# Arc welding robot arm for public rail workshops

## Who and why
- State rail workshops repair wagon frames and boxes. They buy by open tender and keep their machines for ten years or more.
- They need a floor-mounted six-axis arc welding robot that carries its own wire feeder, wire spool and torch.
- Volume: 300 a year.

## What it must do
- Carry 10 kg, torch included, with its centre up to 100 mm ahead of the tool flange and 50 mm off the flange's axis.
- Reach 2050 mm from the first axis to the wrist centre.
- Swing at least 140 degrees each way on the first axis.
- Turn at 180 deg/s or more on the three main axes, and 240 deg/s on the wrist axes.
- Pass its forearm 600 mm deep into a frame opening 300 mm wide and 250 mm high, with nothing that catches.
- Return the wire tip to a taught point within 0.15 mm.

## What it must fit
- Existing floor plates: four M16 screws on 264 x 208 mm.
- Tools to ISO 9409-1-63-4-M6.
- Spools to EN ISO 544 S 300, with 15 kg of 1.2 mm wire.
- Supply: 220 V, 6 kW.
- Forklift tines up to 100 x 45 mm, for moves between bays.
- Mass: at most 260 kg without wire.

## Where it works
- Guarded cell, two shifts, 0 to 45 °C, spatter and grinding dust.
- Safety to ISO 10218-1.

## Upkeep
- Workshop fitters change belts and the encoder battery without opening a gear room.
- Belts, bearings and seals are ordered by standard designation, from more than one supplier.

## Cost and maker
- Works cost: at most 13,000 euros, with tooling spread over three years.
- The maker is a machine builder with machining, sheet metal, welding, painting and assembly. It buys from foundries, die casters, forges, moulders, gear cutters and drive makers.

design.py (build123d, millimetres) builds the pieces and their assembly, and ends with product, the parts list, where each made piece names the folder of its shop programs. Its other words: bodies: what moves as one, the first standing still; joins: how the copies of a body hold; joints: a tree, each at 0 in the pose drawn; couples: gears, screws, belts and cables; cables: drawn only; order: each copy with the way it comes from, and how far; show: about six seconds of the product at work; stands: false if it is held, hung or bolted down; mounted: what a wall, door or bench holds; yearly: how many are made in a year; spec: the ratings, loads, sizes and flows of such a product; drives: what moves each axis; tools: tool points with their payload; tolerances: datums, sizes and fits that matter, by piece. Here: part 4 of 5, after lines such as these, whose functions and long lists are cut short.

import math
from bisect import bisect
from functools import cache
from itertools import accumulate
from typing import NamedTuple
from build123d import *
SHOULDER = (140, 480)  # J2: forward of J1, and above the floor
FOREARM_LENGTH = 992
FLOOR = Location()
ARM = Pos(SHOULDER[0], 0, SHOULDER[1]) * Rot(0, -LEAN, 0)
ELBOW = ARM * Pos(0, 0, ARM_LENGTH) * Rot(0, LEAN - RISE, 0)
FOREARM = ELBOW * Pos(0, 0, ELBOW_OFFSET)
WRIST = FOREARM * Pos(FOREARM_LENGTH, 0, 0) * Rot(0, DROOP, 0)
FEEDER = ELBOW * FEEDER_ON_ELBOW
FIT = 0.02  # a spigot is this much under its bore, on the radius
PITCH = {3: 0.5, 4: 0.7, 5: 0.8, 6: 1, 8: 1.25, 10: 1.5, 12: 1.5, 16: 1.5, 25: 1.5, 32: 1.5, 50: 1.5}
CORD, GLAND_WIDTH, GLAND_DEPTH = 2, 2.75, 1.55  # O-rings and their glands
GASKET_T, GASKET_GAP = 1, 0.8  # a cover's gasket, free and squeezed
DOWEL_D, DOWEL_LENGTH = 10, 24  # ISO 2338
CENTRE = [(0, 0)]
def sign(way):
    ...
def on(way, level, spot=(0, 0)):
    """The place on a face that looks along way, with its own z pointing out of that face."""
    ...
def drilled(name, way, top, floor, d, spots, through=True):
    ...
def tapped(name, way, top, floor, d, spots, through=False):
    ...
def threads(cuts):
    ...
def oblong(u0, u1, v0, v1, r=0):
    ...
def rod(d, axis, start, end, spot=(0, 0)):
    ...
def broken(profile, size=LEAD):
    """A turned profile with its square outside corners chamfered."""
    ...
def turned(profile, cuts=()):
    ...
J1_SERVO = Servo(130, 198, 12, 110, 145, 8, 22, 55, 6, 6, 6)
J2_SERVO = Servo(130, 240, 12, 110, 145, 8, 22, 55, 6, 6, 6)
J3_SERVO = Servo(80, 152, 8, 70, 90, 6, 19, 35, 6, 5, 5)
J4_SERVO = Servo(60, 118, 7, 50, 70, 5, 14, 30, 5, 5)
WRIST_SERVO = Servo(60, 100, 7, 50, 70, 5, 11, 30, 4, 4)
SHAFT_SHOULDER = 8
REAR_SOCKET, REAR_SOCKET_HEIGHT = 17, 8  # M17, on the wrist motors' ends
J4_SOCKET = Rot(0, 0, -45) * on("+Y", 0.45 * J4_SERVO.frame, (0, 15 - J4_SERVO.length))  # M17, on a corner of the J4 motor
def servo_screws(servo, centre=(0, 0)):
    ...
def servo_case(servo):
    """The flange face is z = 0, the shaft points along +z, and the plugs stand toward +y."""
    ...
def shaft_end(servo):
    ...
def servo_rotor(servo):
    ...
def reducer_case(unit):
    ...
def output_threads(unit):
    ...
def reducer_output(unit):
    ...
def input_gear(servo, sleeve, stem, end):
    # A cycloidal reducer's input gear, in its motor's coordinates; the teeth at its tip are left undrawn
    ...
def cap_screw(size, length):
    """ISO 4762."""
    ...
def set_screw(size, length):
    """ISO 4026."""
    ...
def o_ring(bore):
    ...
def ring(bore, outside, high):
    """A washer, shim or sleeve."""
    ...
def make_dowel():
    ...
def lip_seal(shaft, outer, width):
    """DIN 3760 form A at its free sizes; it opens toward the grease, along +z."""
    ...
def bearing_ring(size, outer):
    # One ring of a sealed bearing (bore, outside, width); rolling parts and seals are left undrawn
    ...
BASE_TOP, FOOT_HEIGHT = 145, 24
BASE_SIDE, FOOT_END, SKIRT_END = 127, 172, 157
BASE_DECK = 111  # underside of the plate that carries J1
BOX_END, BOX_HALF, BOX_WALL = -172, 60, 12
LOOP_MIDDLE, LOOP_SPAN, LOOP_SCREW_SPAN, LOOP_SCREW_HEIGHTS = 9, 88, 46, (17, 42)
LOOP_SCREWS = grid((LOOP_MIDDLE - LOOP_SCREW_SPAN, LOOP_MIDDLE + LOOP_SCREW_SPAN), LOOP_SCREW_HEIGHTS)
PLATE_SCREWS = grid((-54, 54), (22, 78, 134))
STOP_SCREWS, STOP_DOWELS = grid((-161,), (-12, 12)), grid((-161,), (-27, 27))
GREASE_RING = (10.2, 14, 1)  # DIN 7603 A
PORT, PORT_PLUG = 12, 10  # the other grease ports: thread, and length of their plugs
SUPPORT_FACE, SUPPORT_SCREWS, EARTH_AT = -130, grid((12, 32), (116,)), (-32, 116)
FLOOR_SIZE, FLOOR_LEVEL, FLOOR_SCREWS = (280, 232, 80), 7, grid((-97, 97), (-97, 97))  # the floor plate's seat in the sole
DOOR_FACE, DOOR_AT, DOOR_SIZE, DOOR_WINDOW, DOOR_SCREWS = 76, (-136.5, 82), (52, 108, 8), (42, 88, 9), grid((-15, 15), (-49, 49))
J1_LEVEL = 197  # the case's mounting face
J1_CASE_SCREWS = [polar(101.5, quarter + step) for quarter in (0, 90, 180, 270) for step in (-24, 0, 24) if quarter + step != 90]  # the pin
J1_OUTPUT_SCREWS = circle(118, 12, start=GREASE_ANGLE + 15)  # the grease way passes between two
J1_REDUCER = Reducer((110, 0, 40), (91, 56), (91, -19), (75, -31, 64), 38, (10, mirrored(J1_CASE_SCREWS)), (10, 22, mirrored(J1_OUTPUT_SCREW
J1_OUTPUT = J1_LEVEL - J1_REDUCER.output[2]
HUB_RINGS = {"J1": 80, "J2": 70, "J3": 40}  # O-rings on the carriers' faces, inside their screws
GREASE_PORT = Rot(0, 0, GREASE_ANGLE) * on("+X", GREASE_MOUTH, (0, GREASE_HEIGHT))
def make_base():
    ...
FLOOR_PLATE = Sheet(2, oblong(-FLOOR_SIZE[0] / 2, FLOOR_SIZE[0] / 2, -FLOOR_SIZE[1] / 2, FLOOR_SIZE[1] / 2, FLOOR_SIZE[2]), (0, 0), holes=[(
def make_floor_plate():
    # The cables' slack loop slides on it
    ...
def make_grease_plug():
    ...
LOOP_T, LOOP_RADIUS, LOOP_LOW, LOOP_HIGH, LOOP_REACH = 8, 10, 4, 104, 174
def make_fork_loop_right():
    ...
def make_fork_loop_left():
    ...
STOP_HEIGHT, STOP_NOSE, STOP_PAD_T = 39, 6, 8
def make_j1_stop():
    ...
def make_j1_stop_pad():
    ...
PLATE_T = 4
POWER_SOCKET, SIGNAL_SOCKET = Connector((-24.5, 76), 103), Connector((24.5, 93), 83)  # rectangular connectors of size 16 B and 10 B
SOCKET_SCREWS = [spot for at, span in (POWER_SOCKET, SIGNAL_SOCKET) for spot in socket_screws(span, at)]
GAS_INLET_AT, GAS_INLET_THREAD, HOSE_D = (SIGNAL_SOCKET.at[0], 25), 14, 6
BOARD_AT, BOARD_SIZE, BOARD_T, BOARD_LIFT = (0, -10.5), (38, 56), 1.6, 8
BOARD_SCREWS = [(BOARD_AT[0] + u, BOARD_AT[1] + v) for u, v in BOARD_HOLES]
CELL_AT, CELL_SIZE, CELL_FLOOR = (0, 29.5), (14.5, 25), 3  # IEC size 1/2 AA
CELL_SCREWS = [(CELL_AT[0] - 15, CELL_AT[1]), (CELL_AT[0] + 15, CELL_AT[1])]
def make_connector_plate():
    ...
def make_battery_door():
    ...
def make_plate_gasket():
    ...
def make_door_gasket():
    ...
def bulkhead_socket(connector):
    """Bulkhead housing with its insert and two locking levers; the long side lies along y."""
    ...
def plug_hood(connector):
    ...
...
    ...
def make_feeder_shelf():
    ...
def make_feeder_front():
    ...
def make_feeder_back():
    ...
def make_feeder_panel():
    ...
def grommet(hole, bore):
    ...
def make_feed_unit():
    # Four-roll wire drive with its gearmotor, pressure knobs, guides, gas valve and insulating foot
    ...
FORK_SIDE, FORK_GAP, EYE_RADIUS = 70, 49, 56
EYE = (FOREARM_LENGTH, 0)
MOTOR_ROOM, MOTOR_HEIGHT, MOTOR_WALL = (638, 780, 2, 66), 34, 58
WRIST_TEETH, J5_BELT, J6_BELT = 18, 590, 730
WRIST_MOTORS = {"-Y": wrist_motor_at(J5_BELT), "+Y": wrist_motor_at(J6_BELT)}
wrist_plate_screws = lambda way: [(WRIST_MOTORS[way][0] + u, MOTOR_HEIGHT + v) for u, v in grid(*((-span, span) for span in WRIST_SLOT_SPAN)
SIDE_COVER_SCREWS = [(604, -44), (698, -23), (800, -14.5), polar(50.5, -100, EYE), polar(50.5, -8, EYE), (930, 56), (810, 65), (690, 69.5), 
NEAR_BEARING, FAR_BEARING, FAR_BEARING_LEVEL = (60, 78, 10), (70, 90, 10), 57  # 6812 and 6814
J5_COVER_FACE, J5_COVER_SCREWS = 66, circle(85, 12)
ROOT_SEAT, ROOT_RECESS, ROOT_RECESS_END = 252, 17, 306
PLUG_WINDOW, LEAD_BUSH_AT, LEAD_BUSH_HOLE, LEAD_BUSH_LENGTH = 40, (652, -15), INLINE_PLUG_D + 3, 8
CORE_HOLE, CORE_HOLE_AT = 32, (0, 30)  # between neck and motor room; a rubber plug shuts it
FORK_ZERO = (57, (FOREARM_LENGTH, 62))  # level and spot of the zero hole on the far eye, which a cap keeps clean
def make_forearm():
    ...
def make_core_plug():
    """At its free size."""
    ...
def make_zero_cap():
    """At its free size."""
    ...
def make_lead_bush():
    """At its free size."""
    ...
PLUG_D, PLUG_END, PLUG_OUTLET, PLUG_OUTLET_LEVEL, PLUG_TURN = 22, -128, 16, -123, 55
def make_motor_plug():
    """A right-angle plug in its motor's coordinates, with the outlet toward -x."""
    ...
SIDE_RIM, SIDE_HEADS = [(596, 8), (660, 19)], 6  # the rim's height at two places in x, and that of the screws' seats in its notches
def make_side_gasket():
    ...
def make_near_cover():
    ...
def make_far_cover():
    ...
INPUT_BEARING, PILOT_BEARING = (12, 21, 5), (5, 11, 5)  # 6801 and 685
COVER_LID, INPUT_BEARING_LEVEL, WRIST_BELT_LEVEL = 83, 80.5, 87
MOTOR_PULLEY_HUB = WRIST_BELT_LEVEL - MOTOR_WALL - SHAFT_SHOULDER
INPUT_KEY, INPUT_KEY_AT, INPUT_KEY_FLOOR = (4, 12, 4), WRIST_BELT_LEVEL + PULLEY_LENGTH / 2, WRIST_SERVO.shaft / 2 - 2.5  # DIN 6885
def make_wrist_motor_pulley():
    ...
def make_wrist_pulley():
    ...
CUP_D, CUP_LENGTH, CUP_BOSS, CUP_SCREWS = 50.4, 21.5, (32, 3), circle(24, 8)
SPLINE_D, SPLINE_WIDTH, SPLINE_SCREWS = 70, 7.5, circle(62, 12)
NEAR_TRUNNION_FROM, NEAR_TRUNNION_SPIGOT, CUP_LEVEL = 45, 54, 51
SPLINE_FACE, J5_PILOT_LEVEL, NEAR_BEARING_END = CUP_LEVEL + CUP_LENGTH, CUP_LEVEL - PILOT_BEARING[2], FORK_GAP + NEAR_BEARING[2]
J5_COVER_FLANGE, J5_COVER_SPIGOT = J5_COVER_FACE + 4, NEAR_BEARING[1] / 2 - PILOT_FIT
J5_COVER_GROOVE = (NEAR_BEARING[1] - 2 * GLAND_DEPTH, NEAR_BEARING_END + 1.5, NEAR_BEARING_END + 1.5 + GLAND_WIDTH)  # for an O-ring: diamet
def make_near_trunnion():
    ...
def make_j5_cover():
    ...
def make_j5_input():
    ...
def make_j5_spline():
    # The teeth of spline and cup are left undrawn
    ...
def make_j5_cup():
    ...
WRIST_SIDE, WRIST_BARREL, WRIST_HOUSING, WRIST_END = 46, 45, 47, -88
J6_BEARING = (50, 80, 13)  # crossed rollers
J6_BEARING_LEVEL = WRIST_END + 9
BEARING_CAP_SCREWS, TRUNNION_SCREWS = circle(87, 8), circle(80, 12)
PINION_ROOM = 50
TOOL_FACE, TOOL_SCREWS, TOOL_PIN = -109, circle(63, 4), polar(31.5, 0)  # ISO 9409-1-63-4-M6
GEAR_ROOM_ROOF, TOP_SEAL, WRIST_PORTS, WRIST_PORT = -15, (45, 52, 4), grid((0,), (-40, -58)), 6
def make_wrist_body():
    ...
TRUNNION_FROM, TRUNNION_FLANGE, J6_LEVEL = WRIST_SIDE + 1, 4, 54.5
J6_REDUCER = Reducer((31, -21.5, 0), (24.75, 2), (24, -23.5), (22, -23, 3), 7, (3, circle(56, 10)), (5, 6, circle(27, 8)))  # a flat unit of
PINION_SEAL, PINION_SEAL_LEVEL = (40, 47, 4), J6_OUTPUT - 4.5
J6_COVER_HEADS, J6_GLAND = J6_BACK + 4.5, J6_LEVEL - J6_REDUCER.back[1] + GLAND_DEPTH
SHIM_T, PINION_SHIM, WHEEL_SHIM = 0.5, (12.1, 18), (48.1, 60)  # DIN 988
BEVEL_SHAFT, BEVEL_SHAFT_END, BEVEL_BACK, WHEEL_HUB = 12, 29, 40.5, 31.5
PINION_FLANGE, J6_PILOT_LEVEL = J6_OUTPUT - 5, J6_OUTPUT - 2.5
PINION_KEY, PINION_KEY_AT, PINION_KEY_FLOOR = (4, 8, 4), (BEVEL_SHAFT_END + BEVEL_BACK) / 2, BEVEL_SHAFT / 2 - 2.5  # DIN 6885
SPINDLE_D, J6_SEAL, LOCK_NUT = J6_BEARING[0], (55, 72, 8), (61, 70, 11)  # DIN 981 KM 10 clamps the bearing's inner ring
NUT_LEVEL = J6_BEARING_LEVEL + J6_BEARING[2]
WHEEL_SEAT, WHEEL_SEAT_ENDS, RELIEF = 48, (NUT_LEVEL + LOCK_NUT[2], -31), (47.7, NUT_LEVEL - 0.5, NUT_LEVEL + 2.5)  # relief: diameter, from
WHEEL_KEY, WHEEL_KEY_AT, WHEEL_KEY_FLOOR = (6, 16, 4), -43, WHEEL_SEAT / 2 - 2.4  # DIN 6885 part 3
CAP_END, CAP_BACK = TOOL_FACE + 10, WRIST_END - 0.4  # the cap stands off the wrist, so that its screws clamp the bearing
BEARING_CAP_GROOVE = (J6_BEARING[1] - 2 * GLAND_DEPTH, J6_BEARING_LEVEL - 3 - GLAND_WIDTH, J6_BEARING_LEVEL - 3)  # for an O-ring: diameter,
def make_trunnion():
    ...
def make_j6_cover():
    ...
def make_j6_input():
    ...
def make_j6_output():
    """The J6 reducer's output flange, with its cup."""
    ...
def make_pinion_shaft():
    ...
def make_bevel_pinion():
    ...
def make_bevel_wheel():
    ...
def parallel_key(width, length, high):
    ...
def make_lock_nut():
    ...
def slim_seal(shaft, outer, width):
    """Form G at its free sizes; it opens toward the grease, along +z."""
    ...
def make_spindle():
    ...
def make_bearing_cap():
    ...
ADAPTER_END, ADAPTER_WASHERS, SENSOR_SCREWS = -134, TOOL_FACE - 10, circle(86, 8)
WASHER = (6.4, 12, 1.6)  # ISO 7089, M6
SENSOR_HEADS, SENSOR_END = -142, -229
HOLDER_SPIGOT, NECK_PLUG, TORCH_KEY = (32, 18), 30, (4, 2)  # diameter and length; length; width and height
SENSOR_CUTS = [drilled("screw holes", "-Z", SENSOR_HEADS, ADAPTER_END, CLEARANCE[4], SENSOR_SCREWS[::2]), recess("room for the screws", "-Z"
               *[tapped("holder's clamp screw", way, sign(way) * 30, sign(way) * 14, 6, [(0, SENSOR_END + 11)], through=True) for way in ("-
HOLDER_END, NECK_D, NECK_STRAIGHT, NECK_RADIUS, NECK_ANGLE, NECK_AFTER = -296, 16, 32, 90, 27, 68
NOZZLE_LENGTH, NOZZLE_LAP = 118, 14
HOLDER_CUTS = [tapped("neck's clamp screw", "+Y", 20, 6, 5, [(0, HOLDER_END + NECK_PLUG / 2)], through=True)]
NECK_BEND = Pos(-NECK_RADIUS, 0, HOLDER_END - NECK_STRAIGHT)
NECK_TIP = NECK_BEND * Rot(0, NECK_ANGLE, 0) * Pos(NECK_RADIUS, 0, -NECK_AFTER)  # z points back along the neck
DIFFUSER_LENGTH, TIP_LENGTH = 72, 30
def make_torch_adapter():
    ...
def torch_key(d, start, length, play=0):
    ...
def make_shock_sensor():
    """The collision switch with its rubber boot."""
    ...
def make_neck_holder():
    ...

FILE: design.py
def make_torch_neck():
    top, start = Vector(0, 0, HOLDER_END + NECK_PLUG), Vector(0, 0, HOLDER_END - NECK_STRAIGHT)
    middle, end = ((NECK_BEND * Rot(0, angle, 0) * Pos(NECK_RADIUS, 0, 0)).position for angle in (NECK_ANGLE / 2, NECK_ANGLE))
    with BuildPart() as neck:
        with BuildLine():
            Line(top, start)
            ThreePointArc(start, middle, end)
            Line(end, NECK_TIP.position)
        with BuildSketch(Plane.XY.offset(top.Z)):
            Circle(NECK_D / 2)
            Circle(3.5, mode=Mode.SUBTRACT)
        sweep()
        add(torch_key(NECK_D, HOLDER_END + 2, NECK_PLUG - 12))
        add(NECK_TIP * rod(10, "Z", 0, 8), mode=Mode.SUBTRACT)
    return neck.part


DIFFUSER_CUTS = [tapped("tip's thread", "-Z", -DIFFUSER_LENGTH, 8 - DIFFUSER_LENGTH, 6, CENTRE, through=True),
                 *[drilled("gas holes", way, 6, -6, 2, [(0, z - DIFFUSER_LENGTH)]) for way, z in (("+X", 14), ("+Y", 18))]]


def make_gas_diffuser():
    return turned([(2.5, 7), (5, 7), (5, 0), (8, 0), (8, -12), (4.8, -15), (4.8, -DIFFUSER_LENGTH), (2.5, -DIFFUSER_LENGTH)], DIFFUSER_CUTS)


def make_contact_tip():
    return turned([(0.7, 7), (3, 7), (3, 0), (4, 0), (4, 8 - TIP_LENGTH), (2.2, -TIP_LENGTH), (0.7, -TIP_LENGTH)])


def make_gas_nozzle():
    end = NOZZLE_LAP - NOZZLE_LENGTH
    return turned([(7.98, NOZZLE_LAP), (10, NOZZLE_LAP), (10, -18), (9.3, -20), (9, end + 35), (7.5, end), (6.3, end), (7.5, end + 35), (7.98, -14)])


# ================================================================== where the pieces stand
def spin(angle):
    return Rot(0, 0, angle)


J1_UNIT = on("-Z", J1_LEVEL)
J1_MOTOR = on("-Z", DECK, J1_MOTOR_AT)
J1_SHAFT = J1_MOTOR * spin(90)
J2_MOTOR = on("-Y", J2_MOTOR_FACE, SHOULDER)
J3_MOTOR = ELBOW * on("-Y", J3_MOTOR_FACE)
J4_MOTOR = ELBOW * on("-X", ELBOW_BACK, J4_MOTOR_AT)
J4_UNIT = FOREARM * on("+X", J4_LEVEL)
ALONG_J4 = FOREARM * on("+X", 0)
J5_MOTOR, J6_MOTOR = (FOREARM * on(way, sign(way) * MOTOR_WALL, WRIST_MOTORS[way]) for way in ("-Y", "+Y"))
J4_PLUG = J4_MOTOR * spin(180) * J4_SOCKET
J6_UNIT = WRIST * on("-Y", J6_LEVEL)
NEAR_EYE, FAR_EYE, NEAR_FORK = WRIST * on("-Y", 0), WRIST * on("+Y", 0), FOREARM * on("-Y", 0, EYE)
FACING_BACK = Pos(0, 0, PULLEY_HUB + PULLEY_LENGTH) * Rot(180, 0, 0)  # a pulley turned round, with its teeth where they were
J4_DRIVE = ELBOW * on("-X", J4_PULLEY_LEVEL, J4_MOTOR_AT)
J4_PULLEYS = [J4_DRIVE * FACING_BACK, ELBOW * on("-X", J4_PULLEY_LEVEL, J4_AXIS)]
WRIST_PULLEYS = [place for motor, eye in ((J5_MOTOR, NEAR_EYE), (J6_MOTOR, FAR_EYE)) for place in (motor * Pos(0, 0, SHAFT_SHOULDER), eye * Pos(0, 0, WRIST_BELT_LEVEL - PULLEY_HUB) * FACING_BACK)]
BELT_LEVEL = (PULLEY_HUB + PULLEY_LENGTH - BELT_WIDTH) / 2
PORT_PLACES = [on("-X", J1_OUTLET_FACE + 1, J1_OUTLET), *(on("+Y", J2_MOTOR_FACE - 0.5, spot) for spot in J2_PORTS), *(ELBOW * on(way, 1.5 - ELBOW_DISC, spot) for way, spot in J3_PORTS.items()),
               ARM * on("-Y", HUB_FLOOR + 0.5, J2_OUTLET), ARM * on("-Y", J3_HEADS - 2, ELBOW_HUB)]
WRIST_PORT_PLACES = [WRIST * on("-X", 1 - WRIST_HOUSING, spot) for spot in WRIST_PORTS]
BOX_FACE, COVER_FACE = JUNCTION_FACE - GASKET_GAP, FORK_SIDE + GASKET_GAP
JUNCTION_BOX = ELBOW * on("-Y", BOX_FACE)
HARNESS_GLAND, LEAD_GLAND = JUNCTION_BOX * on("-Y", GLAND_FACE, GLAND_AT), JUNCTION_BOX * on("-X", LEAD_OUT_FACE, LEAD_OUT_AT)
CLAMP_PLACES = [ARM * on("-Y", y, (x, z)) for x, z, y in CLAMPS]
POST_PLACES = [ARM * on("+Y", y, spot) for spot, y in POSTS]
LOOP_PLACES = {way: [Pos(LOOP_MIDDLE, 0, 0) * spin(angle) * on(way, sign(way) * BASE_SIDE) for angle in (0, 180)] for way in ("-Y", "+Y")}
PLATE_INSIDE = BOX_END - GASKET_GAP
PLATE_FACE = PLATE_INSIDE - PLATE_T
DOOR = on("-Y", DOOR_FACE + GASKET_GAP, DOOR_AT)  # its inner face
EARTH_STUD = on("-X", SUPPORT_FACE, EARTH_AT) * spin(90)
MOTOR_PLUGS = [J5_MOTOR * spin(PLUG_TURN), J6_MOTOR * spin(180)]
HUB_FOOT = SPOOL_PLANE + COVER_CLAMPED
SPOOL_RIMS = {"-Y": HUB_FOOT + (HUB_LENGTH - COVER_GAP) / 2, "+Y": HUB_FOOT + (HUB_LENGTH + COVER_GAP) / 2}

SPOOL_HUB = on("+Y", HUB_FOOT, SPOOL_AT) * spin(-OUTLET_ANGLE)
SPOOL_LID = SPOOL_HUB * Pos(0, 0, HUB_LENGTH + COVER_CLAMPED)


def wrist_belt(way, pulley_place):
    x, z = WRIST_MOTORS[way]
    return pulley_place * Pos(0, 0, MOTOR_PULLEY_HUB - PULLEY_HUB + BELT_LEVEL) * spin(sign(way) * math.degrees(math.atan2(z, FOREARM_LENGTH - x)))


def in_gland(frame, way, level, spot=(0, 0)):
    return frame * on(way, level - sign(way) * GLAND_DEPTH / 2, spot)


def in_groove(frame, groove):
    return frame * Pos(0, 0, sum(groove[1:]) / 2)


def squeezed(frame, way, level):
    """A gasket on a face, drawn at its free thickness."""
    return frame * on(way, level - sign(way) * (GASKET_T - GASKET_GAP) / 2)


class Screws(NamedTuple):
    size: int
    length: int
    body: str
    places: list
    standard: str = "ISO4762"


def heads(frame, way, level, spots=CENTRE):
    return [frame * on(way, level, spot) for spot in spots]


def set_screws(size, length, body, frame, cuts, shaft):
    return Screws(size, length, body, [frame * on(cut.way, sign(cut.way) * (shaft / 2 + length), cut.spots[0]) for cut in cuts if cut.kind == "tap"], "ISO4026")


def motor_screws(servo, length, body, place):
    return Screws(servo.screw, length, body, heads(place, "-Z", -servo.flange, servo_screws(servo)))


def pulley_screws(body, place, teeth, shaft, hub=PULLEY_HUB):
    return set_screws(4, 8, body, place, pulley_cuts(teeth, shaft, hub), shaft)


SCREWS = {
    "Fork loop screw": Screws(8, 25, "base", [place for way in ("-Y", "+Y") for place in heads(FLOOR, way, sign(way) * (BASE_SIDE + LOOP_T), LOOP_SCREWS)]),
    "J1 stop screw": Screws(8, 40, "base", heads(FLOOR, "+Z", BASE_TOP + STOP_HEIGHT - 9, STOP_SCREWS)),
    "Connector plate screw": Screws(4, 12, "base", heads(FLOOR, "-X", PLATE_FACE, PLATE_SCREWS)),
    "Socket screw": Screws(4, 8, "base", heads(FLOOR, "-X", PLATE_FACE - 4, SOCKET_SCREWS)),
    "Board screw": Screws(3, 6, "base", heads(DOOR, "+Z", BOARD_LIFT + BOARD_T, BOARD_SCREWS)),
    "Battery door screw": Screws(3, 12, "base", heads(DOOR, "-Z", -PLATE_T, DOOR_SCREWS)),
    "Cell holder screw": Screws(3, 5, "base", heads(DOOR, "+Z", 2, CELL_SCREWS)),
    "Floor plate screw": Screws(4, 10, "base", heads(FLOOR, "-Z", FLOOR_LEVEL - FLOOR_PLATE.t, FLOOR_SCREWS)),
    "Cable support screw": Screws(5, 12, "base", heads(FLOOR, "-X", SUPPORT_FACE - SUPPORT_T, SUPPORT_SCREWS)),
    "Earth screw": Screws(6, 14, "base", heads(EARTH_STUD, "+Z", LUG_T + WASHER[2] + SPRING_WASHER[2])),
    "J1 carrier screw": Screws(10, 40, "base", heads(FLOOR, "-Z", BASE_DECK, J1_OUTPUT_SCREWS)),
    "J1 case screw": Screws(10, 90, "turret", heads(FLOOR, "-Z", RING_LOW, J1_CASE_SCREWS)),
    "Centre gear screw": Screws(6, 25, "J1 input", heads(FLOOR, "+Z", WHEEL_LEVEL + WHEEL_WIDTH, WHEEL_SCREWS)),
    "J1 pinion screw": Screws(6, 20, "J1 rotor", heads(J1_SHAFT, "+Z", PINION_END + END_WASHER.t)),
    "J1 motor screw": motor_screws(J1_SERVO, 25, "turret", J1_MOTOR),
    "Striker screw": Screws(6, 35, "turret", heads(FLOOR, "+Y", STRIKER_BOSS_HALF - 3, [(STRIKER_AT[0], STRIKER_SCREW_AT)])),
    "Vernier screw": Screws(4, 10, "turret", heads(FLOOR, "+X", VERNIER_FACE + VERNIER.t, VERNIER_SCREWS)),
    "J2 case screw": Screws(10, 35, "turret", heads(FLOOR, "-Y", J2_RIM, J2_CASE_SCREWS)),
    "J2 motor screw": motor_screws(J2_SERVO, 25, "turret", J2_MOTOR),
    "J2 input gear screw": Screws(6, 90, "J2 rotor", heads(J2_MOTOR, "+Z", 128)),
    "Spool bracket screw": Screws(8, 20, "turret", heads(FLOOR, "+Y", SPOOL_PLANE, SPOOL_BRACKET_SCREWS)),
    "Spool hub screw": Screws(6, 12, "turret", heads(SPOOL_HUB, "+Z", HUB_HEADS, HUB_HOLES)),
    "Spool lid screw": Screws(6, 20, "turret", heads(SPOOL_LID, "+Z", LID_WASHER[2])),
    "J2 hub screw": Screws(10, 35, "lower arm", heads(ARM, "-Y", J2_HEADS - HUB_WASHER[2], J2_HUB_SCREWS)),
    "Hub cover screw": Screws(8, 12, "lower arm", heads(ARM, "-Y", HUB_FLOOR - 3)),
    "J3 hub screw": Screws(10, 35, "lower arm", heads(ARM, "-Y", J3_HEADS - HUB_WASHER[2], J3_HUB_SCREWS)),
    "Clamp screw": Screws(5, 12, "lower arm", [place for clamp in CLAMP_PLACES for place in heads(clamp, "+Z", CLAMP_T, pad_screws(0, 0, CLAMP_SCREW_SPAN))]),
    "Stop post screw": Screws(POST_SCREW, 80, "lower arm", [post * Pos(0, 0, POST_HEAD) for post in POST_PLACES]),
    "J3 case screw": Screws(6, 25, "elbow", heads(ELBOW, "-Y", J3_LEVEL - J3_REDUCER.flange[2], J3_REDUCER.case_screws[1])),
    "J3 motor screw": motor_screws(J3_SERVO, 16, "elbow", J3_MOTOR),
    "J3 input gear screw": Screws(5, 80, "J3 rotor", heads(J3_MOTOR, "+Z", 102)),
    "Motor cap screw": Screws(4, 14, "elbow", heads(ELBOW, "+Y", ELBOW_FAR + GASKET_GAP + CAP_FLANGE, CAP_SCREWS)),
    "J4 case screw": Screws(5, 30, "elbow", heads(J4_UNIT, "+Z", J4_REDUCER.flange[2], J4_REDUCER.case_screws[1])),
    "J4 shaft set screw": set_screws(4, 4, "J4 input", ALONG_J4, J4_SHAFT_CUTS, J4_SHAFT_D),
    "J4 pulley set screw": pulley_screws("J4 input", J4_PULLEYS[1], J4_TEETH[1], J4_PULLEY_SEAT - 2 * FIT),
    "J4 motor pulley set screw": pulley_screws("J4 rotor", J4_PULLEYS[0], J4_TEETH[0], J4_SERVO.shaft),
    "J4 motor screw": motor_screws(J4_SERVO, 12, "elbow", J4_MOTOR),
    "J4 plate screw": Screws(4, 12, "elbow", heads(ELBOW, "-X", ELBOW_BACK - MOTOR_PLATE_T, J4_PLATE_SCREWS)),
    "Belt cover screw": Screws(4, 14, "elbow", heads(ELBOW, "-X", ELBOW_BACK - GASKET_GAP - 6, BELT_COVER_SCREWS)),
    "Junction box screw": Screws(4, 45, "elbow", heads(JUNCTION_BOX, "+Z", JUNCTION_HEADS, JUNCTION_SCREWS)),
    "Feeder bracket screw": Screws(8, 20, "elbow", heads(ELBOW, "+Y", ELBOW_FAR + FEEDER_BRACKET_T, BRACKET_SCREWS)),
    "Shelf screw": Screws(6, 10, "elbow", heads(FEEDER, "+Z", 0, SHELF_SCREWS)),
    "Feeder end screw": Screws(3, 6, "elbow", heads(FEEDER, "+Z", END_T, END_SCREWS)),
    "Feed unit screw": Screws(6, 12, "elbow", heads(FEEDER, "-Z", -SHELF_T, FEED_SCREWS)),
    "Feeder panel screw": Screws(3, 5, "elbow", heads(FEEDER, "+Y", FEEDER_FAR, PANEL_SCREWS)),
    "Feeder hood screw": Screws(3, 5, "elbow", heads(FEEDER, "-Y", FEEDER_NEAR, HOOD_SCREWS) + heads(FEEDER, "+Y", FEEDER_FAR, LIP_SCREWS)),
    "J4 output screw": Screws(5, 16, "forearm", heads(ALONG_J4, "+Z", ROOT_FACE - 2, J4_REDUCER.output_screws[2])),
    "Forearm screw": Screws(6, 25, "forearm", heads(ALONG_J4, "+Z", ROOT_SEAT, ROOT_SCREWS)),
    "J5 motor screw": motor_screws(WRIST_SERVO, 12, "forearm", J5_MOTOR),
    "J6 motor screw": motor_screws(WRIST_SERVO, 12, "forearm", J6_MOTOR),
    "Wrist plate screw": Screws(4, 12, "forearm", [place for way in WRIST_MOTORS for place in heads(FOREARM, way, sign(way) * (MOTOR_WALL + MOTOR_PLATE_T), wrist_plate_screws(way))]),
    **{f"{name} set screw": pulley_screws(body, place, WRIST_TEETH, WRIST_SERVO.shaft, MOTOR_PULLEY_HUB if "motor" in name else PULLEY_HUB)
       for name, body, place in zip(("J5 motor pulley", "J5 pulley", "J6 motor pulley", "J6 pulley"), ("J5 rotor", "J5 input", "J6 rotor", "J6 input"), WRIST_PULLEYS)},
    "J5 spline screw": Screws(3, 14, "forearm", heads(NEAR_FORK, "-Z", SPLINE_FACE - SPLINE_WIDTH, SPLINE_SCREWS)),
    "J5 cover screw": Screws(3, 12, "forearm", heads(NEAR_FORK, "+Z", J5_COVER_FLANGE, J5_COVER_SCREWS)),
    "Side cover screw": Screws(3, 14, "forearm", [place for way in ("-Y", "+Y") for place in heads(FOREARM, way, sign(way) * (COVER_FACE + SIDE_HEADS), SIDE_COVER_SCREWS)]),
    "J5 output screw": Screws(5, 20, "wrist", heads(NEAR_EYE, "+Z", CUP_LEVEL + CUP_BOSS[1], CUP_SCREWS)),
    "Trunnion screw": Screws(3, 10, "wrist", heads(FAR_EYE, "+Z", TRUNNION_FROM + TRUNNION_FLANGE, TRUNNION_SCREWS)),
    "J6 case screw": Screws(3, 30, "wrist", heads(FAR_EYE, "+Z", J6_COVER_HEADS, J6_REDUCER.case_screws[1])),
    "J6 output screw": Screws(5, 10, "J6 pinion", heads(FAR_EYE, "-Z", PINION_FLANGE, J6_REDUCER.output_screws[2])),
    "Bearing cap screw": Screws(3, 16, "wrist", heads(WRIST, "-Z", CAP_END + 4, BEARING_CAP_SCREWS)),
    "Torch adapter screw": Screws(6, 20, "tool", heads(WRIST, "-Z", ADAPTER_WASHERS - WASHER[2], TOOL_SCREWS)),
    "Shock sensor screw": Screws(4, 16, "tool", heads(WRIST, "-Z", SENSOR_HEADS, SENSOR_SCREWS[::2])),
    "Holder set screw": set_screws(6, 12, "tool", WRIST, SENSOR_CUTS, HOLDER_SPIGOT[0]),
    "Neck set screw": set_screws(5, 10, "tool", WRIST, HOLDER_CUTS, NECK_D),
}


def screws(name):
    row = SCREWS[name]
    screw = (cap_screw if row.standard == "ISO4762" else set_screw)(row.size, row.length)
    return [place * screw for place in row.places]


def at_each(places, piece):
    return [place * piece for place in places]


if __name__ == "__main__":
    assembly = Compound(children=[
        make_base(),  # Base-1
        GREASE_PORT * ring(*GREASE_RING),  # Grease plug ring-1
        GREASE_PORT * Pos(0, 0, GREASE_RING[2]) * make_grease_plug(),  # Grease plug-1
        *at_each(LOOP_PLACES["-Y"], make_fork_loop_right()),  # Fork loop right
        *at_each(LOOP_PLACES["+Y"], make_fork_loop_left()),  # Fork loop left
        Pos(0, 0, BASE_TOP) * make_j1_stop(),  # J1 stop-1
        *at_each(heads(FLOOR, "+Z", BASE_TOP - DOWEL_LENGTH / 2, STOP_DOWELS), make_dowel()),  # J1 stop dowel
        *at_each([on("-Y", y, (0, BASE_TOP)) for y in (-STOP_NOSE, STOP_NOSE + STOP_PAD_T)], make_j1_stop_pad()),  # J1 stop pad
        on("+X", PLATE_FACE) * make_connector_plate(),  # Connector plate-1
        squeezed(FLOOR, "+X", PLATE_INSIDE) * make_plate_gasket(),  # Plate gasket-1
        DOOR * Pos(0, 0, -PLATE_T) * make_battery_door(),  # Battery door-1
        squeezed(DOOR, "+Z", 0) * make_door_gasket(),  # Door gasket-1
        Pos(0, 0, FLOOR_LEVEL - FLOOR_PLATE.t) * make_floor_plate(),  # Floor plate-1
        on("-X", PLATE_FACE, POWER_SOCKET.at) * bulkhead_socket(POWER_SOCKET),  # Base socket-1
        on("-X", PLATE_FACE, POWER_SOCKET.at) * plug_hood(POWER_SOCKET),  # Plug hood-1
        on("-X", PLATE_FACE, SIGNAL_SOCKET.at) * bulkhead_socket(SIGNAL_SOCKET),  # Signal socket-1
        on("-X", PLATE_FACE, SIGNAL_SOCKET.at) * plug_hood(SIGNAL_SOCKET),  # Signal hood-1
        on("-X", PLATE_FACE, GAS_INLET_AT) * make_gas_inlet(),  # Gas inlet-1
        on("+X", PLATE_INSIDE, GAS_INLET_AT) * make_gas_inlet_nut(),  # Gas inlet nut-1
        on("+X", SUPPORT_FACE - SUPPORT_T) * make_cable_support(),  # Cable support-1
        Pos(TIE_AT, 0, 0) * make_cable_tie(),  # Cable tie-1
        EARTH_STUD * make_earth_lug(),  # Earth lug-1
        EARTH_STUD * Pos(0, 0, LUG_T) * ring(*WASHER),  # Earth washer-1
        EARTH_STUD * Pos(0, 0, LUG_T + WASHER[2]) * ring(*SPRING_WASHER),  # Earth spring washer-1
        *at_each(heads(DOOR, "+Z", 0, BOARD_SCREWS), make_board_spacer()),  # Board spacer
        DOOR * on("+Z", BOARD_LIFT, BOARD_AT) * make_battery_board(),  # Battery board-1
        DOOR * on("+Z", 0, CELL_AT) * make_cell_holder(),  # Cell holder-1
        DOOR * on("+Z", CELL_FLOOR, CELL_AT) * make_encoder_cell(),  # Encoder cell-1
        make_j1_tube(),  # J1 cable tube-1
        in_gland(FLOOR, "+Z", J1_OUTPUT) * o_ring(HUB_RINGS["J1"]),  # J1 hub O-ring-1
        J1_UNIT * reducer_output(J1_REDUCER),  # J1 reducer carrier-1
        J1_UNIT * reducer_case(J1_REDUCER),  # J1 reducer case-1
        make_j1_input(),  # J1 reducer input-1
        make_j1_ring(),  # J1 ring-1
        *at_each([in_gland(FLOOR, "-Z", level) for level in (J1_LEVEL, TURRET_FOOT)], o_ring(2 * RING_SPIGOT)),  # J1 case O-ring
        Pos(0, 0, WHEEL_LEVEL) * make_centre_gear(),  # Centre gear-1
        make_turret(),  # Turret-1
        make_cable_collar(),  # Cable collar-1
        make_collar_insert(),  # Collar insert-1
        on("-Z", J1_SEAL_LEVEL + J1_SEAL[2]) * lip_seal(*J1_SEAL),  # J1 lip seal-1
        *at_each(PORT_PLACES, set_screw(PORT, PORT_PLUG)),  # Port plug
        J1_MOTOR * spin(180) * servo_case(J1_SERVO),  # J1 motor stator-1
        J1_SHAFT * servo_rotor(J1_SERVO),  # J1 motor rotor-1
        J1_SHAFT * make_j1_pinion(),  # J1 pinion-1
        J1_SHAFT * Pos(0, 0, PINION_END) * make_end_washer(),  # End washer-1
        *at_each([in_gland(FLOOR, "+Z", DECK, J1_MOTOR_AT), in_gland(FLOOR, "+Y", J2_MOTOR_FACE, SHOULDER)], o_ring(J1_SERVO.spigot)),  # Motor O-ring
        Pos(*STRIKER_AT) * make_j1_striker(),  # J1 striker-1
        on("+X", VERNIER_FACE) * make_vernier_plate(),  # Vernier plate-1
        in_gland(FLOOR, "-Y", J2_LEVEL, SHOULDER) * o_ring(2 * J2_REDUCER.back[0]),  # J2 case O-ring-1
        on("-Y", J2_LEVEL, SHOULDER) * reducer_case(J2_REDUCER),  # J2 reducer case-1
        ARM * on("-Y", J2_LEVEL) * reducer_output(J2_REDUCER),  # J2 reducer carrier-1
        J2_MOTOR * input_gear(J2_SERVO, 17, 10, 128),  # J2 input gear-1
        J2_MOTOR * spin(180) * servo_case(J2_SERVO),  # J2 motor stator-1
        J2_MOTOR * servo_rotor(J2_SERVO),  # J2 motor rotor-1
        on("+Y", MOTOR_BOSS_END) * spin(180) * make_spool_bracket(),  # Spool bracket-1
        on("+Z", SPOOL_BRACKET_TOP - BRACKET_T, GUIDE_AT) * make_wire_guide(),  # Wire guide-1
        *at_each([on(way, rim, SPOOL_AT) * spin(-sign(way) * OUTLET_ANGLE) for way, rim in SPOOL_RIMS.items()], make_spool_cover()),  # Spool cover
        *at_each(heads(SPOOL_HUB, "-Z", 0, HUB_HOLES) + heads(SPOOL_HUB, "+Z", HUB_LENGTH), ring(*SLEEVE)),  # Cover sleeve
        SPOOL_HUB * make_spool_spindle(),  # Spool spindle-1
        SPOOL_HUB * make_spool_hub(),  # Spool hub-1
        SPOOL_HUB * Pos(0, 0, HUB_FLANGE) * make_wire_spool(),  # Wire spool-1
        SPOOL_HUB * Pos(0, 0, SPOOL_NUT_LEVEL) * make_spool_nut(),  # Spool nut-1
        SPOOL_LID * ring(*LID_WASHER),  # Lid washer-1
        ARM * make_lower_arm(),  # Lower arm-1
        in_gland(ARM, "+Y", J2_OUTPUT) * o_ring(HUB_RINGS["J2"]),  # J2 hub O-ring-1
        in_gland(ARM, "+Y", J3_OUTPUT, ELBOW_HUB) * o_ring(HUB_RINGS["J3"]),  # J3 hub O-ring-1
        ARM * on("-Y", HUB_FLOOR) * make_hub_cover(),  # Hub cover-1
        *at_each([ARM * on("+Y", y - DOWEL_LENGTH / 2, spot) for y, spot in HUB_DOWELS], make_dowel()),  # Hub dowel
        *at_each(heads(ARM, "-Y", J2_HEADS, J2_HUB_SCREWS), ring(*HUB_WASHER)),  # J2 hub washer
        *at_each(heads(ARM, "-Y", J3_HEADS, J3_HUB_SCREWS), ring(*HUB_WASHER)),  # J3 hub washer
        *at_each(CLAMP_PLACES, make_harness_clamp()),  # Harness clamp

        *at_each([place * Pos(0, CLAMP_RUBBER.t / 2, 0) * Rot(90, 0, 0) for place in CLAMP_PLACES], make_clamp_rubber()),  # Clamp rubber
        *at_each(POST_PLACES, make_stop_post()),  # Stop post
        POST_PLACES[0] * stop_buffer("J2"),  # J2 buffer-1
        POST_PLACES[1] * stop_buffer("J3"),  # J3 buffer-1
        ARM * on("-Y", J3_LEVEL, ELBOW_HUB) * reducer_output(J3_REDUCER),  # J3 reducer carrier-1
        ELBOW * on("-Y", J3_LEVEL) * reducer_case(J3_REDUCER),  # J3 reducer case-1
        J3_MOTOR * input_gear(J3_SERVO, 14, 8, 102),  # J3 input gear-1
        ELBOW * make_elbow(),  # Elbow housing-1
        in_gland(ELBOW, "-Y", J3_LEVEL) * o_ring(2 * J3_REDUCER.back[0]),  # J3 case O-ring-1
        in_gland(ELBOW, "+Y", J3_MOTOR_FACE) * o_ring(J3_SERVO.spigot),  # J3 motor O-ring-1
        J3_MOTOR * servo_case(J3_SERVO),  # J3 motor stator-1
        J3_MOTOR * servo_rotor(J3_SERVO),  # J3 motor rotor-1
        squeezed(ELBOW, "+Y", ELBOW_FAR) * make_cap_gasket(),  # Cap gasket-1
        ELBOW * on("+Y", ELBOW_FAR + GASKET_GAP) * make_motor_cap(),  # Motor cap-1
        squeezed(ELBOW, "-Y", JUNCTION_FACE) * make_junction_gasket(),  # Junction gasket-1
        JUNCTION_BOX * make_junction_box(),  # Junction box-1
        HARNESS_GLAND * cable_gland(32, [(HARNESS_D, (0, 0))]),  # Harness gland-1
        LEAD_GLAND * cable_gland(LEAD_THREAD, [(d, spot[::-1]) for d, spot in LEADS.values()]),  # Lead gland-1
        J4_UNIT * reducer_case(J4_REDUCER),  # J4 reducer case-1
        J4_UNIT * reducer_output(J4_REDUCER),  # J4 reducer output-1
        ALONG_J4 * make_j4_input(),  # J4 wave generator-1
        ALONG_J4 * make_j4_shaft(),  # J4 shaft-1
        FOREARM * on("+X", J4_BEARING_LEVEL) * bearing_ring(J4_BEARING, True),  # J4 bearing outer ring-1
        FOREARM * on("+X", J4_BEARING_LEVEL) * bearing_ring(J4_BEARING, False),  # J4 bearing inner ring-1
        J4_MOTOR * make_j4_motor_plate(),  # J4 motor plate-1
        J4_MOTOR * spin(180) * servo_case(J4_SERVO),  # J4 motor stator-1
        J4_MOTOR * servo_rotor(J4_SERVO),  # J4 motor rotor-1
        J4_PLUG * make_j4_plug(),  # J4 motor plug-1
        J4_PULLEYS[0] * make_j4_motor_pulley(),  # J4 motor pulley-1
        J4_PULLEYS[1] * make_j4_pulley(),  # J4 pulley-1
        J4_DRIVE * Pos(0, 0, BELT_LEVEL) * spin(-90) * belt(*J4_TEETH, belt_span(J4_BELT, *J4_TEETH)),  # J4 belt-1
        squeezed(ELBOW, "-X", ELBOW_BACK) * spin(180) * make_belt_gasket(),  # Belt gasket-1
        ELBOW * on("-X", ELBOW_BACK - GASKET_GAP) * spin(180) * make_belt_cover(),  # Belt cover-1
        ALONG_J4 * make_tube_bush(),  # Tube bush-1
        FEEDER * on("-Y", ELBOW_FAR + FEEDER_BRACKET_T) * make_feeder_bracket(),  # Feeder bracket-1
        FEEDER * Pos(0, 0, -SHELF_T) * make_feeder_shelf(),  # Feeder shelf-1
        FEEDER * on("-X", 0) * spin(180) * make_feeder_front(),  # Feeder front-1
        FEEDER * on("-X", 0, GROMMET_AT) * grommet(GROMMET_HOLE, LEADS["feeder"][0] + 0.2),  # Lead grommet-1
        FEEDER * on("-X", 0, LEAD_HOLE) * grommet(HOSE_HOLE, HOSE_D + 2),  # Hose grommet-1
        FEEDER * on("+X", -FEEDER_LENGTH) * make_feeder_back(),  # Feeder back-1
        FEEDER * on("-Y", FEEDER_FAR) * make_feeder_panel(),  # Feeder panel-1
        FEEDER * on("-Y", FEEDER_NEAR + HOOD_T) * make_feeder_hood(),  # Feeder hood-1
        FEEDER * make_feed_unit(),  # Feed unit-1
        ALONG_J4 * make_j4_flange(),  # J4 output flange-1
        ALONG_J4 * make_j4_tube(),  # J4 cable tube-1
        FOREARM * make_forearm(),  # Forearm-1
        FOREARM * on("+X", MOTOR_ROOM[0], CORE_HOLE_AT) * make_core_plug(),  # Core plug-1
        FOREARM * on("+Z", *FORK_ZERO) * make_zero_cap(),  # Zero hole cap-1
        *at_each([FOREARM * on(way, sign(way) * FORK_GAP, LEAD_BUSH_AT) for way in ("-Y", "+Y")], make_lead_bush()),  # Lead bush
        *at_each([squeezed(FOREARM, "-Y", y) for y in (-FORK_SIDE, COVER_FACE)], make_side_gasket()),  # Side gasket
        FOREARM * on("-Y", -COVER_FACE) * make_near_cover(),  # Near side cover-1
        FOREARM * on("+Y", COVER_FACE) * make_far_cover(),  # Far side cover-1
        *at_each([J5_MOTOR, J6_MOTOR], make_wrist_motor_plate()),  # Wrist motor plate
        J5_MOTOR * servo_case(WRIST_SERVO),  # J5 motor stator-1
        J5_MOTOR * servo_rotor(WRIST_SERVO),  # J5 motor rotor-1
        J6_MOTOR * servo_case(WRIST_SERVO),  # J6 motor stator-1
        J6_MOTOR * servo_rotor(WRIST_SERVO),  # J6 motor rotor-1
        *at_each(MOTOR_PLUGS, make_motor_plug()),  # Motor plug
        *at_each(WRIST_PULLEYS[::2], make_wrist_motor_pulley()),  # Wrist motor pulley
        *at_each(WRIST_PULLEYS[1::2], make_wrist_pulley()),  # Wrist pulley
        wrist_belt("-Y", WRIST_PULLEYS[0]) * belt(WRIST_TEETH, WRIST_TEETH, belt_span(J5_BELT, WRIST_TEETH, WRIST_TEETH)),  # J5 belt-1
        wrist_belt("+Y", WRIST_PULLEYS[2]) * belt(WRIST_TEETH, WRIST_TEETH, belt_span(J6_BELT, WRIST_TEETH, WRIST_TEETH)),  # J6 belt-1
        NEAR_EYE * make_near_trunnion(),  # Near trunnion-1
        NEAR_FORK * make_j5_spline(),  # J5 circular spline-1
        NEAR_EYE * make_j5_cup(),  # J5 flexspline-1
        NEAR_EYE * make_j5_input(),  # J5 wave generator-1
        NEAR_FORK * make_j5_cover(),  # J5 input cover-1
        in_groove(NEAR_EYE, J5_COVER_GROOVE) * o_ring(NEAR_BEARING[1] - 2 * CORD),  # J5 cover O-ring-1
        NEAR_EYE * Pos(0, 0, FORK_GAP) * bearing_ring(NEAR_BEARING, True),  # J5 near bearing outer ring-1
        NEAR_EYE * Pos(0, 0, FORK_GAP) * bearing_ring(NEAR_BEARING, False),  # J5 near bearing inner ring-1
        FAR_EYE * Pos(0, 0, FAR_BEARING_LEVEL) * bearing_ring(FAR_BEARING, True),  # J5 bearing outer ring-1
        FAR_EYE * Pos(0, 0, FAR_BEARING_LEVEL) * bearing_ring(FAR_BEARING, False),  # J5 bearing inner ring-1
        NEAR_EYE * Pos(0, 0, INPUT_BEARING_LEVEL) * bearing_ring(INPUT_BEARING, True),  # J5 input bearing outer ring-1
        NEAR_EYE * Pos(0, 0, INPUT_BEARING_LEVEL) * bearing_ring(INPUT_BEARING, False),  # J5 input bearing inner ring-1
        NEAR_EYE * Pos(0, 0, J5_PILOT_LEVEL) * bearing_ring(PILOT_BEARING, True),  # J5 pilot bearing outer ring-1
        NEAR_EYE * Pos(0, 0, J5_PILOT_LEVEL) * bearing_ring(PILOT_BEARING, False),  # J5 pilot bearing inner ring-1
        WRIST * make_wrist_body(),  # Wrist body-1
        FAR_EYE * make_trunnion(),  # Trunnion-1
        in_gland(FAR_EYE, "+Z", TRUNNION_FROM) * o_ring(PINION_ROOM),  # Trunnion O-ring-1
        FAR_EYE * on("-Z", PINION_SEAL_LEVEL + PINION_SEAL[2]) * slim_seal(*PINION_SEAL),  # Pinion seal-1
        J6_UNIT * reducer_case(J6_REDUCER),  # J6 reducer case-1
        J6_UNIT * make_j6_output(),  # J6 reducer output-1
        FAR_EYE * make_j6_input(),  # J6 wave generator-1
        FAR_EYE * make_j6_cover(),  # J6 input cover-1
        in_gland(FAR_EYE, "+Z", J6_GLAND) * o_ring(2 * (J6_REDUCER.back[0] - CORD)),  # J6 cover O-ring-1
        FAR_EYE * Pos(0, 0, INPUT_BEARING_LEVEL) * bearing_ring(INPUT_BEARING, True),  # J6 input bearing outer ring-1
        FAR_EYE * Pos(0, 0, INPUT_BEARING_LEVEL) * bearing_ring(INPUT_BEARING, False),  # J6 input bearing inner ring-1
        FAR_EYE * Pos(0, 0, J6_PILOT_LEVEL) * bearing_ring(PILOT_BEARING, True),  # J6 pilot bearing outer ring-1
        FAR_EYE * Pos(0, 0, J6_PILOT_LEVEL) * bearing_ring(PILOT_BEARING, False),  # J6 pilot bearing inner ring-1
        FAR_EYE * make_pinion_shaft(),  # Pinion shaft-1
        FAR_EYE * on("+X", PINION_KEY_FLOOR, (0, PINION_KEY_AT)) * parallel_key(*PINION_KEY),  # Pinion key-1
        *[eye * on("+X", INPUT_KEY_FLOOR, (0, INPUT_KEY_AT)) * parallel_key(*INPUT_KEY) for eye in (NEAR_EYE, FAR_EYE)],  # Input key
        FAR_EYE * make_bevel_pinion(),  # Bevel pinion-1
        WRIST * on("-Z", 0) * make_bevel_wheel(),  # Bevel wheel-1
        FAR_EYE * Pos(0, 0, BEVEL_BACK) * ring(*PINION_SHIM, SHIM_T),  # Pinion shim-1
        WRIST * Pos(0, 0, WHEEL_SEAT_ENDS[0]) * ring(*WHEEL_SHIM, SHIM_T),  # Wheel shim-1
        WRIST * on("+X", WHEEL_KEY_FLOOR, (0, WHEEL_KEY_AT)) * parallel_key(*WHEEL_KEY),  # Wheel key-1
        WRIST * Pos(0, 0, NUT_LEVEL) * make_lock_nut(),  # Lock nut-1
        WRIST * on("-Z", GEAR_ROOM_ROOF + TOP_SEAL[2]) * slim_seal(*TOP_SEAL),  # J6 top seal-1
        *at_each(WRIST_PORT_PLACES, set_screw(WRIST_PORT, 6)),  # Wrist port plug
        WRIST * Pos(0, 0, J6_BEARING_LEVEL) * bearing_ring(J6_BEARING, True),  # J6 bearing outer ring-1
        WRIST * Pos(0, 0, J6_BEARING_LEVEL) * bearing_ring(J6_BEARING, False),  # J6 bearing inner ring-1
        WRIST * make_bearing_cap(),  # Bearing cap-1
        in_groove(WRIST, BEARING_CAP_GROOVE) * o_ring(J6_BEARING[1] - 2 * CORD),  # Bearing cap O-ring-1
        WRIST * Pos(0, 0, CAP_END) * lip_seal(*J6_SEAL),  # J6 lip seal-1
        WRIST * make_spindle(),  # Tool flange-1
        WRIST * on("+Z", TOOL_FACE - 8, TOOL_PIN) * turned(broken(oblong(0, 3, 0, 16), 0.4)),  # Tool pin-1
        WRIST * make_torch_adapter(),  # Torch adapter-1
        *at_each(heads(WRIST, "-Z", ADAPTER_WASHERS, TOOL_SCREWS), ring(*WASHER)),  # Adapter washer
        WRIST * make_shock_sensor(),  # Shock sensor-1
        WRIST * make_neck_holder(),  # Neck holder-1
        WRIST * make_torch_neck(),  # Torch neck-1
        WRIST * NECK_TIP * make_gas_diffuser(),  # Gas diffuser-1
        WRIST * NECK_TIP * Pos(0, 0, -DIFFUSER_LENGTH) * make_contact_tip(),  # Contact tip-1
        WRIST * NECK_TIP * make_gas_nozzle(),  # Gas nozzle-1
        *screws("Fork loop screw"),  # Fork loop screw
        *screws("J1 stop screw"),  # J1 stop screw
        *screws("Connector plate screw"),  # Connector plate screw
        *screws("Socket screw"),  # Socket screw
        *screws("Board screw"),  # Board screw
        *screws("Battery door screw"),  # Battery door screw
        *screws("Cell holder screw"),  # Cell holder screw
        *screws("Floor plate screw"),  # Floor plate screw
        *screws("Cable support screw"),  # Cable support screw
        *screws("Earth screw"),  # Earth screw
        *screws("J1 carrier screw"),  # J1 carrier screw
        *screws("J1 case screw"),  # J1 case screw
        *screws("Centre gear screw"),  # Centre gear screw
        *screws("J1 pinion screw"),  # J1 pinion screw
        *screws("J1 motor screw"),  # J1 motor screw
        *screws("Striker screw"),  # Striker screw
        *screws("Vernier screw"),  # Vernier screw
        *screws("J2 case screw"),  # J2 case screw
        *screws("J2 motor screw"),  # J2 motor screw
        *screws("J2 input gear screw"),  # J2 input gear screw
        *screws("Spool bracket screw"),  # Spool bracket screw
        *screws("Spool hub screw"),  # Spool hub screw
        *screws("Spool lid screw"),  # Spool lid screw
        *screws("J2 hub screw"),  # J2 hub screw
        *screws("Hub cover screw"),  # Hub cover screw
        *screws("J3 hub screw"),  # J3 hub screw
        *screws("Clamp screw"),  # Clamp screw
        *screws("Stop post screw"),  # Stop post screw
        *screws("J3 case screw"),  # J3 case screw
        *screws("J3 motor screw"),  # J3 motor screw
        *screws("J3 input gear screw"),  # J3 input gear screw
        *screws("Motor cap screw"),  # Motor cap screw
        *screws("J4 case screw"),  # J4 case screw
        *screws("J4 shaft set screw"),  # J4 shaft set screw
        *screws("J4 pulley set screw"),  # J4 pulley set screw
        *screws("J4 motor pulley set screw"),  # J4 motor pulley set screw
        *screws("J4 motor screw"),  # J4 motor screw
        *screws("J4 plate screw"),  # J4 plate screw
        *screws("Belt cover screw"),  # Belt cover screw
        *screws("Junction box screw"),  # Junction box screw
        *screws("Feeder bracket screw"),  # Feeder bracket screw
        *screws("Shelf screw"),  # Shelf screw
        *screws("Feeder end screw"),  # Feeder end screw
        *screws("Feed unit screw"),  # Feed unit screw
        *screws("Feeder panel screw"),  # Feeder panel screw
        *screws("Feeder hood screw"),  # Feeder hood screw
        *screws("J4 output screw"),  # J4 output screw
        *screws("Forearm screw"),  # Forearm screw
        *screws("J5 motor screw"),  # J5 motor screw
        *screws("J6 motor screw"),  # J6 motor screw
        *screws("Wrist plate screw"),  # Wrist plate screw
        *screws("J5 motor pulley set screw"),  # J5 motor pulley set screw
        *screws("J5 pulley set screw"),  # J5 pulley set screw
        *screws("J6 motor pulley set screw"),  # J6 motor pulley set screw
        *screws("J6 pulley set screw"),  # J6 pulley set screw
        *screws("J5 spline screw"),  # J5 spline screw
        *screws("J5 cover screw"),  # J5 cover screw
        *screws("Side cover screw"),  # Side cover screw
        *screws("J5 output screw"),  # J5 output screw
        *screws("Trunnion screw"),  # Trunnion screw
        *screws("J6 case screw"),  # J6 case screw
        *screws("J6 output screw"),  # J6 output screw
        *screws("Bearing cap screw"),  # Bearing cap screw
        *screws("Torch adapter screw"),  # Torch adapter screw
        *screws("Shock sensor screw"),  # Shock sensor screw
        *screws("Holder set screw"),  # Holder set screw
        *screws("Neck set screw"),  # Neck set screw
    ])


# ================================================================== product
WHITE, GREY, BLACK, STEEL = "white paint", "#77808c paint", "#26262a paint", "steel"


def made(body, material, finish, count=1, **more):
    return body, count, {"material": material, "finish": finish, **more}


def bought(body, what, finish=None, grams=None, count=1, **more):
    return body, count, {"bought": what, **({"finish": finish} if finish else {}), **({"grams": grams} if grams else {}), **more}


def male(d, start, end, pitch=None):
    return {"male": True, "d": d, "pitch": pitch or PITCH[d], "from": [0, 0, start], "to": [0, 0, end]}


def female(d, start, end, pitch=None):
    return {**male(d, start, end, pitch), "male": False}


SOCKET_FEET = {WRIST_SERVO: on("-Z", -WRIST_SERVO.length), J4_SERVO: J4_SOCKET}


def socket_thread(kind, foot):
    start, end = ([round(v, 4) for v in (foot * Pos(0, 0, z)).position] for z in (1, REAR_SOCKET_HEIGHT))
    return [{**kind(REAR_SOCKET, 0, 0, 1), "from": start, "to": end}]


def gasket(body, count=1):
    return made(body, "silicone", "#e4e4e6 rubber", count)


def motor(axis, body, servo, what, grams):
    """Power and torque are rated at 3000 rpm; the speed that is named is the top speed. An oil-tight shaft has the motor maker's lip seal, which keeps the reducer's grease from the brake."""
    name = f"AC servo motor {what}, multi-turn absolute encoder"
    return {f"{axis} motor stator": bought(body, name, "#2c2d31 paint", round(0.75 * grams), material="aluminium", **({"threads": socket_thread(male, SOCKET_FEET[servo])} if servo in SOCKET_FEET else {})),
            f"{axis} motor rotor": bought(f"{axis} rotor", name, STEEL, round(0.25 * grams), material="steel", threads=threads(shaft_end(servo)))}


def unit(what, *parts, finish=STEEL):
    return {name: bought(body, what, finish, grams, material="steel", **({"threads": threads(cuts)} if cuts else {})) for name, body, grams, cuts in parts}


def bearing(axis, what, outer, inner, grams):
    return unit(what, (f"{axis} bearing outer ring", outer, round(0.55 * grams), None), (f"{axis} bearing inner ring", inner, round(0.45 * grams), None))


def rubber(body, what, grams, count=1, material="rubber NBR"):
    return bought(body, what, "black rubber", grams, count, material=material)


def neck_threads():
    ends = [list((NECK_TIP * Pos(0, 0, z)).position) for z in (0, 8)]
    return [{"male": False, "d": 10, "pitch": PITCH[10], "from": ends[0], "to": ends[1]}]


CAST_ALLOY = "aluminium A356"  # A356-T6: the foundry solution-treats and ages the castings before they are machined
CONNECTOR_SET = "heavy-duty connector set size 16 B: bulkhead housing and hood, keyed, with four modules: two of 3 x 40 A + 4 x 10 A, one of 8 x 16 A, one of 12 x 10 A"
SIGNAL_SET = "heavy-duty connector set size 10 B: bulkhead housing and hood, keyed, with three modules of 17 x 10 A"
SPOOL_HOLDER = "aluminium wire spool hub for S 300 spools, on a steel spindle, with friction brake, drive pin and insulating sleeve"
PAINTED_OVER = ("J2 case screw", "J3 case screw", "J3 hub screw", "Hub cover screw", "Clamp screw", "Junction box screw", "Forearm screw", "Side cover screw", "Motor cap screw", "Belt cover screw", "Striker screw")
PIECES = {
    "Base": made("base", "cast iron", GREY),
    "Grease plug": bought("base", "screw plug DIN 908 M10x1", "zinc steel", 14, material="steel", threads=[male(10, 0, -8, 1)]),
    "Grease plug ring": bought("base", "sealing ring DIN 7603 A 10x14x1", "copper", material="copper"),
    "Fork loop right": made("base", "mild steel S235", GREY, 2),
    "Fork loop left": made("base", "mild steel S235", GREY, 2),
    "J1 stop": made("base", "structural steel S355", GREY),
    "J1 stop dowel": bought("base", f"ISO2338 {DOWEL_D}x{DOWEL_LENGTH}", count=2),
    "J1 stop pad": made("base", "rubber NBR", "black rubber", 2),
    "Connector plate": made("base", "mild steel S235", GREY),
    "Plate gasket": gasket("base"),
    "Battery door": made("base", "mild steel S235", GREY),
    "Door gasket": gasket("base"),
    "Base socket": bought("base", CONNECTOR_SET, "#b4b9c2 paint", 320, material="aluminium"),
    "Plug hood": bought("base", CONNECTOR_SET, "#b4b9c2 paint", 380, material="aluminium"),
    "Signal socket": bought("base", SIGNAL_SET, "#b4b9c2 paint", 260, material="aluminium"),
    "Signal hood": bought("base", SIGNAL_SET, "#b4b9c2 paint", 300, material="aluminium"),
    "Floor plate": made("base", "steel DC01", "zinc steel"),
    "Gas inlet": bought("base", f"push-in bulkhead union M14x1 for {HOSE_D} mm hose", "nickel", 26, material="brass", threads=[male(GAS_INLET_THREAD, 0, -19, 1)]),
    "Gas inlet nut": bought("base", "bulkhead nut M14x1", "nickel", 3, material="brass", threads=[female(GAS_INLET_THREAD, 0, 4, 1)]),
    "Cable support": made("base", "mild steel S235", "zinc steel"),
    "Cable tie": bought("base", "cable tie 4.8x200", "black plastic", 1, material="PA6"),
    "Earth lug": bought("base", "ring terminal DIN 46234 6-6 for the earth lead", "tin", 2, material="copper"),
    "Earth washer": bought("base", "ISO7089 M6"),
    "Earth spring washer": bought("base", "conical spring washer DIN 6796 for M6", "zinc steel", material="spring steel"),
    "Board spacer": bought("base", "hexagon spacer M3x8, male and female", "nickel", 2, 4, material="brass", threads=[male(3, 0, -PLATE_T), *threads(SPACER_CUTS)]),
    "Battery board": made("base", "FR4", "green"),
    "Cell holder": bought("base", "screw-on holder for a 1/2 AA cell", "black plastic", 4, material="PA6"),
    "Encoder cell": bought("base", "primary lithium cell ER14250 3.6 V 1.2 Ah with two leads and a plug", "#6a3fa0 plastic", 10, material="steel"),
    "J1 cable tube": made("base", "steel C45", "zinc steel"),
    **unit("hollow-shaft cycloidal reducer size 220, 55:1, 1100 N m, with a crossed roller main bearing for 4400 N m of tilt", ("J1 reducer carrier", "base", 9200, output_threads(J1_REDUCER)),
           ("J1 reducer case", "turret", 8600, None), ("J1 reducer input", "J1 input", 2200, J1_INPUT_CUTS)),
    "J1 hub O-ring": bought("base", f"ORING {HUB_RINGS['J1']}x{CORD}"),
    "J1 case O-ring": bought("turret", f"ORING {2 * RING_SPIGOT}x{CORD}", count=2),
    "J1 ring": made("turret", "structural steel S355", GREY),
    "Centre gear": made("J1 input", "case-hardening steel 16MnCr5", STEEL),
    "Turret": made("turret", "cast iron", WHITE),
    "J1 striker": made("turret", "structural steel S355", WHITE),
    "Cable collar": made("turret", "aluminium 6061-T6", "aluminium"),
    "Collar insert": rubber("turret", f"split multi-cable sealing insert {COLLAR_BORE} mm, for one {HARNESS_D}, two {POWER_D} and two {ENCODER_D} mm cables", 16),
    "J1 lip seal": rubber("turret", "radial shaft seal DIN 3760 A 50x68x8", 22),
    "Port plug": bought(("turret",) * 3 + ("elbow",) * 2 + ("lower arm",) * 2, "taper screw plug DIN 906 M12x1.5", "zinc steel", 6, len(PORT_PLACES), material="steel", threads=[male(PORT, 0, -PORT_PLUG)]),
    **motor("J1", "turret", J1_SERVO, "130 frame 2 kW 6.4 N m 4500 rpm, 24 V brake 12 N m, oil-tight shaft", 8600),
    "J1 pinion": made("J1 rotor", "case-hardening steel 16MnCr5", STEEL),
    "End washer": made("J1 rotor", "mild steel S235", "blackened steel"),
    "Motor O-ring": bought("turret", "ORING 110x2", count=2),
    "Vernier plate": made("turret", "mild steel S235", "blackened steel"),
    "J2 case O-ring": bought("turret", "ORING 186x2"),
    **unit("cycloidal reducer RV size 125N, 121:1, 1225 N m, with angular-contact main bearings", ("J2 reducer case", "turret", 5400, None),
           ("J2 reducer carrier", "lower arm", 8500, output_threads(J2_REDUCER)), ("J2 input gear", "J2 rotor", 350, None), finish=WHITE),
    **motor("J2", "turret", J2_SERVO, "130 frame 3 kW 9.55 N m 4500 rpm, 24 V brake 16 N m, oil-tight shaft", 11500),
    "Spool bracket": made("turret", "structural steel S355", BLACK),
    "Spool cover": made("turret", "ABS", "#26262a plastic", 2),
    "Wire guide": bought("turret", "insulating wire inlet guide M12x1.5 with liner socket", "black plastic", material="acetal (POM)", threads=[male(GUIDE_THREAD, 0, BRACKET_T)]),
    "Cover sleeve": bought("turret", "spacer sleeve 6.4x10x2.6", "zinc steel", count=5, material="steel"),

    "Spool spindle": bought("turret", SPOOL_HOLDER, "zinc steel", 520, material="steel", threads=threads(SPOOL_SPINDLE_CUTS)),
    "Spool hub": bought("spool", SPOOL_HOLDER, "aluminium", 480, material="aluminium", threads=[male(SPOOL_NUT[0], *SPOOL_THREAD[::-1], 2)]),
    "Spool nut": bought("spool", "hand nut M48x2 for a wire spool hub", "black plastic", material="PA6-GF30", threads=[female(SPOOL_NUT[0], 0, SPOOL_NUT[2], 2)]),
    "Wire spool": bought("spool", "spool S 300 with 15 kg of 1.2 mm welding wire", "copper", 15700, material="steel", prop=True),
    "Lid washer": bought("turret", "large washer ISO 7093 for M6", "zinc steel", material="steel"),
    "Lower arm": made("lower arm", CAST_ALLOY, WHITE),
    **{f"{axis} hub O-ring": bought("lower arm", f"ORING {HUB_RINGS[axis]}x{CORD}") for axis in ("J2", "J3")},
    "Hub cover": made("lower arm", CAST_ALLOY, WHITE),
    "Hub dowel": bought("lower arm", f"ISO2338 {DOWEL_D}x{DOWEL_LENGTH}", count=2),
    "J2 hub washer": bought("lower arm", "ISO7089 M10", count=len(J2_HUB_SCREWS)),
    "J3 hub washer": bought("lower arm", "ISO7089 M10", WHITE, count=len(J3_HUB_SCREWS)),
    "Harness clamp": made("lower arm", "steel DC01", WHITE, 2),
    "Clamp rubber": made("lower arm", "rubber NBR", "black rubber", 2),
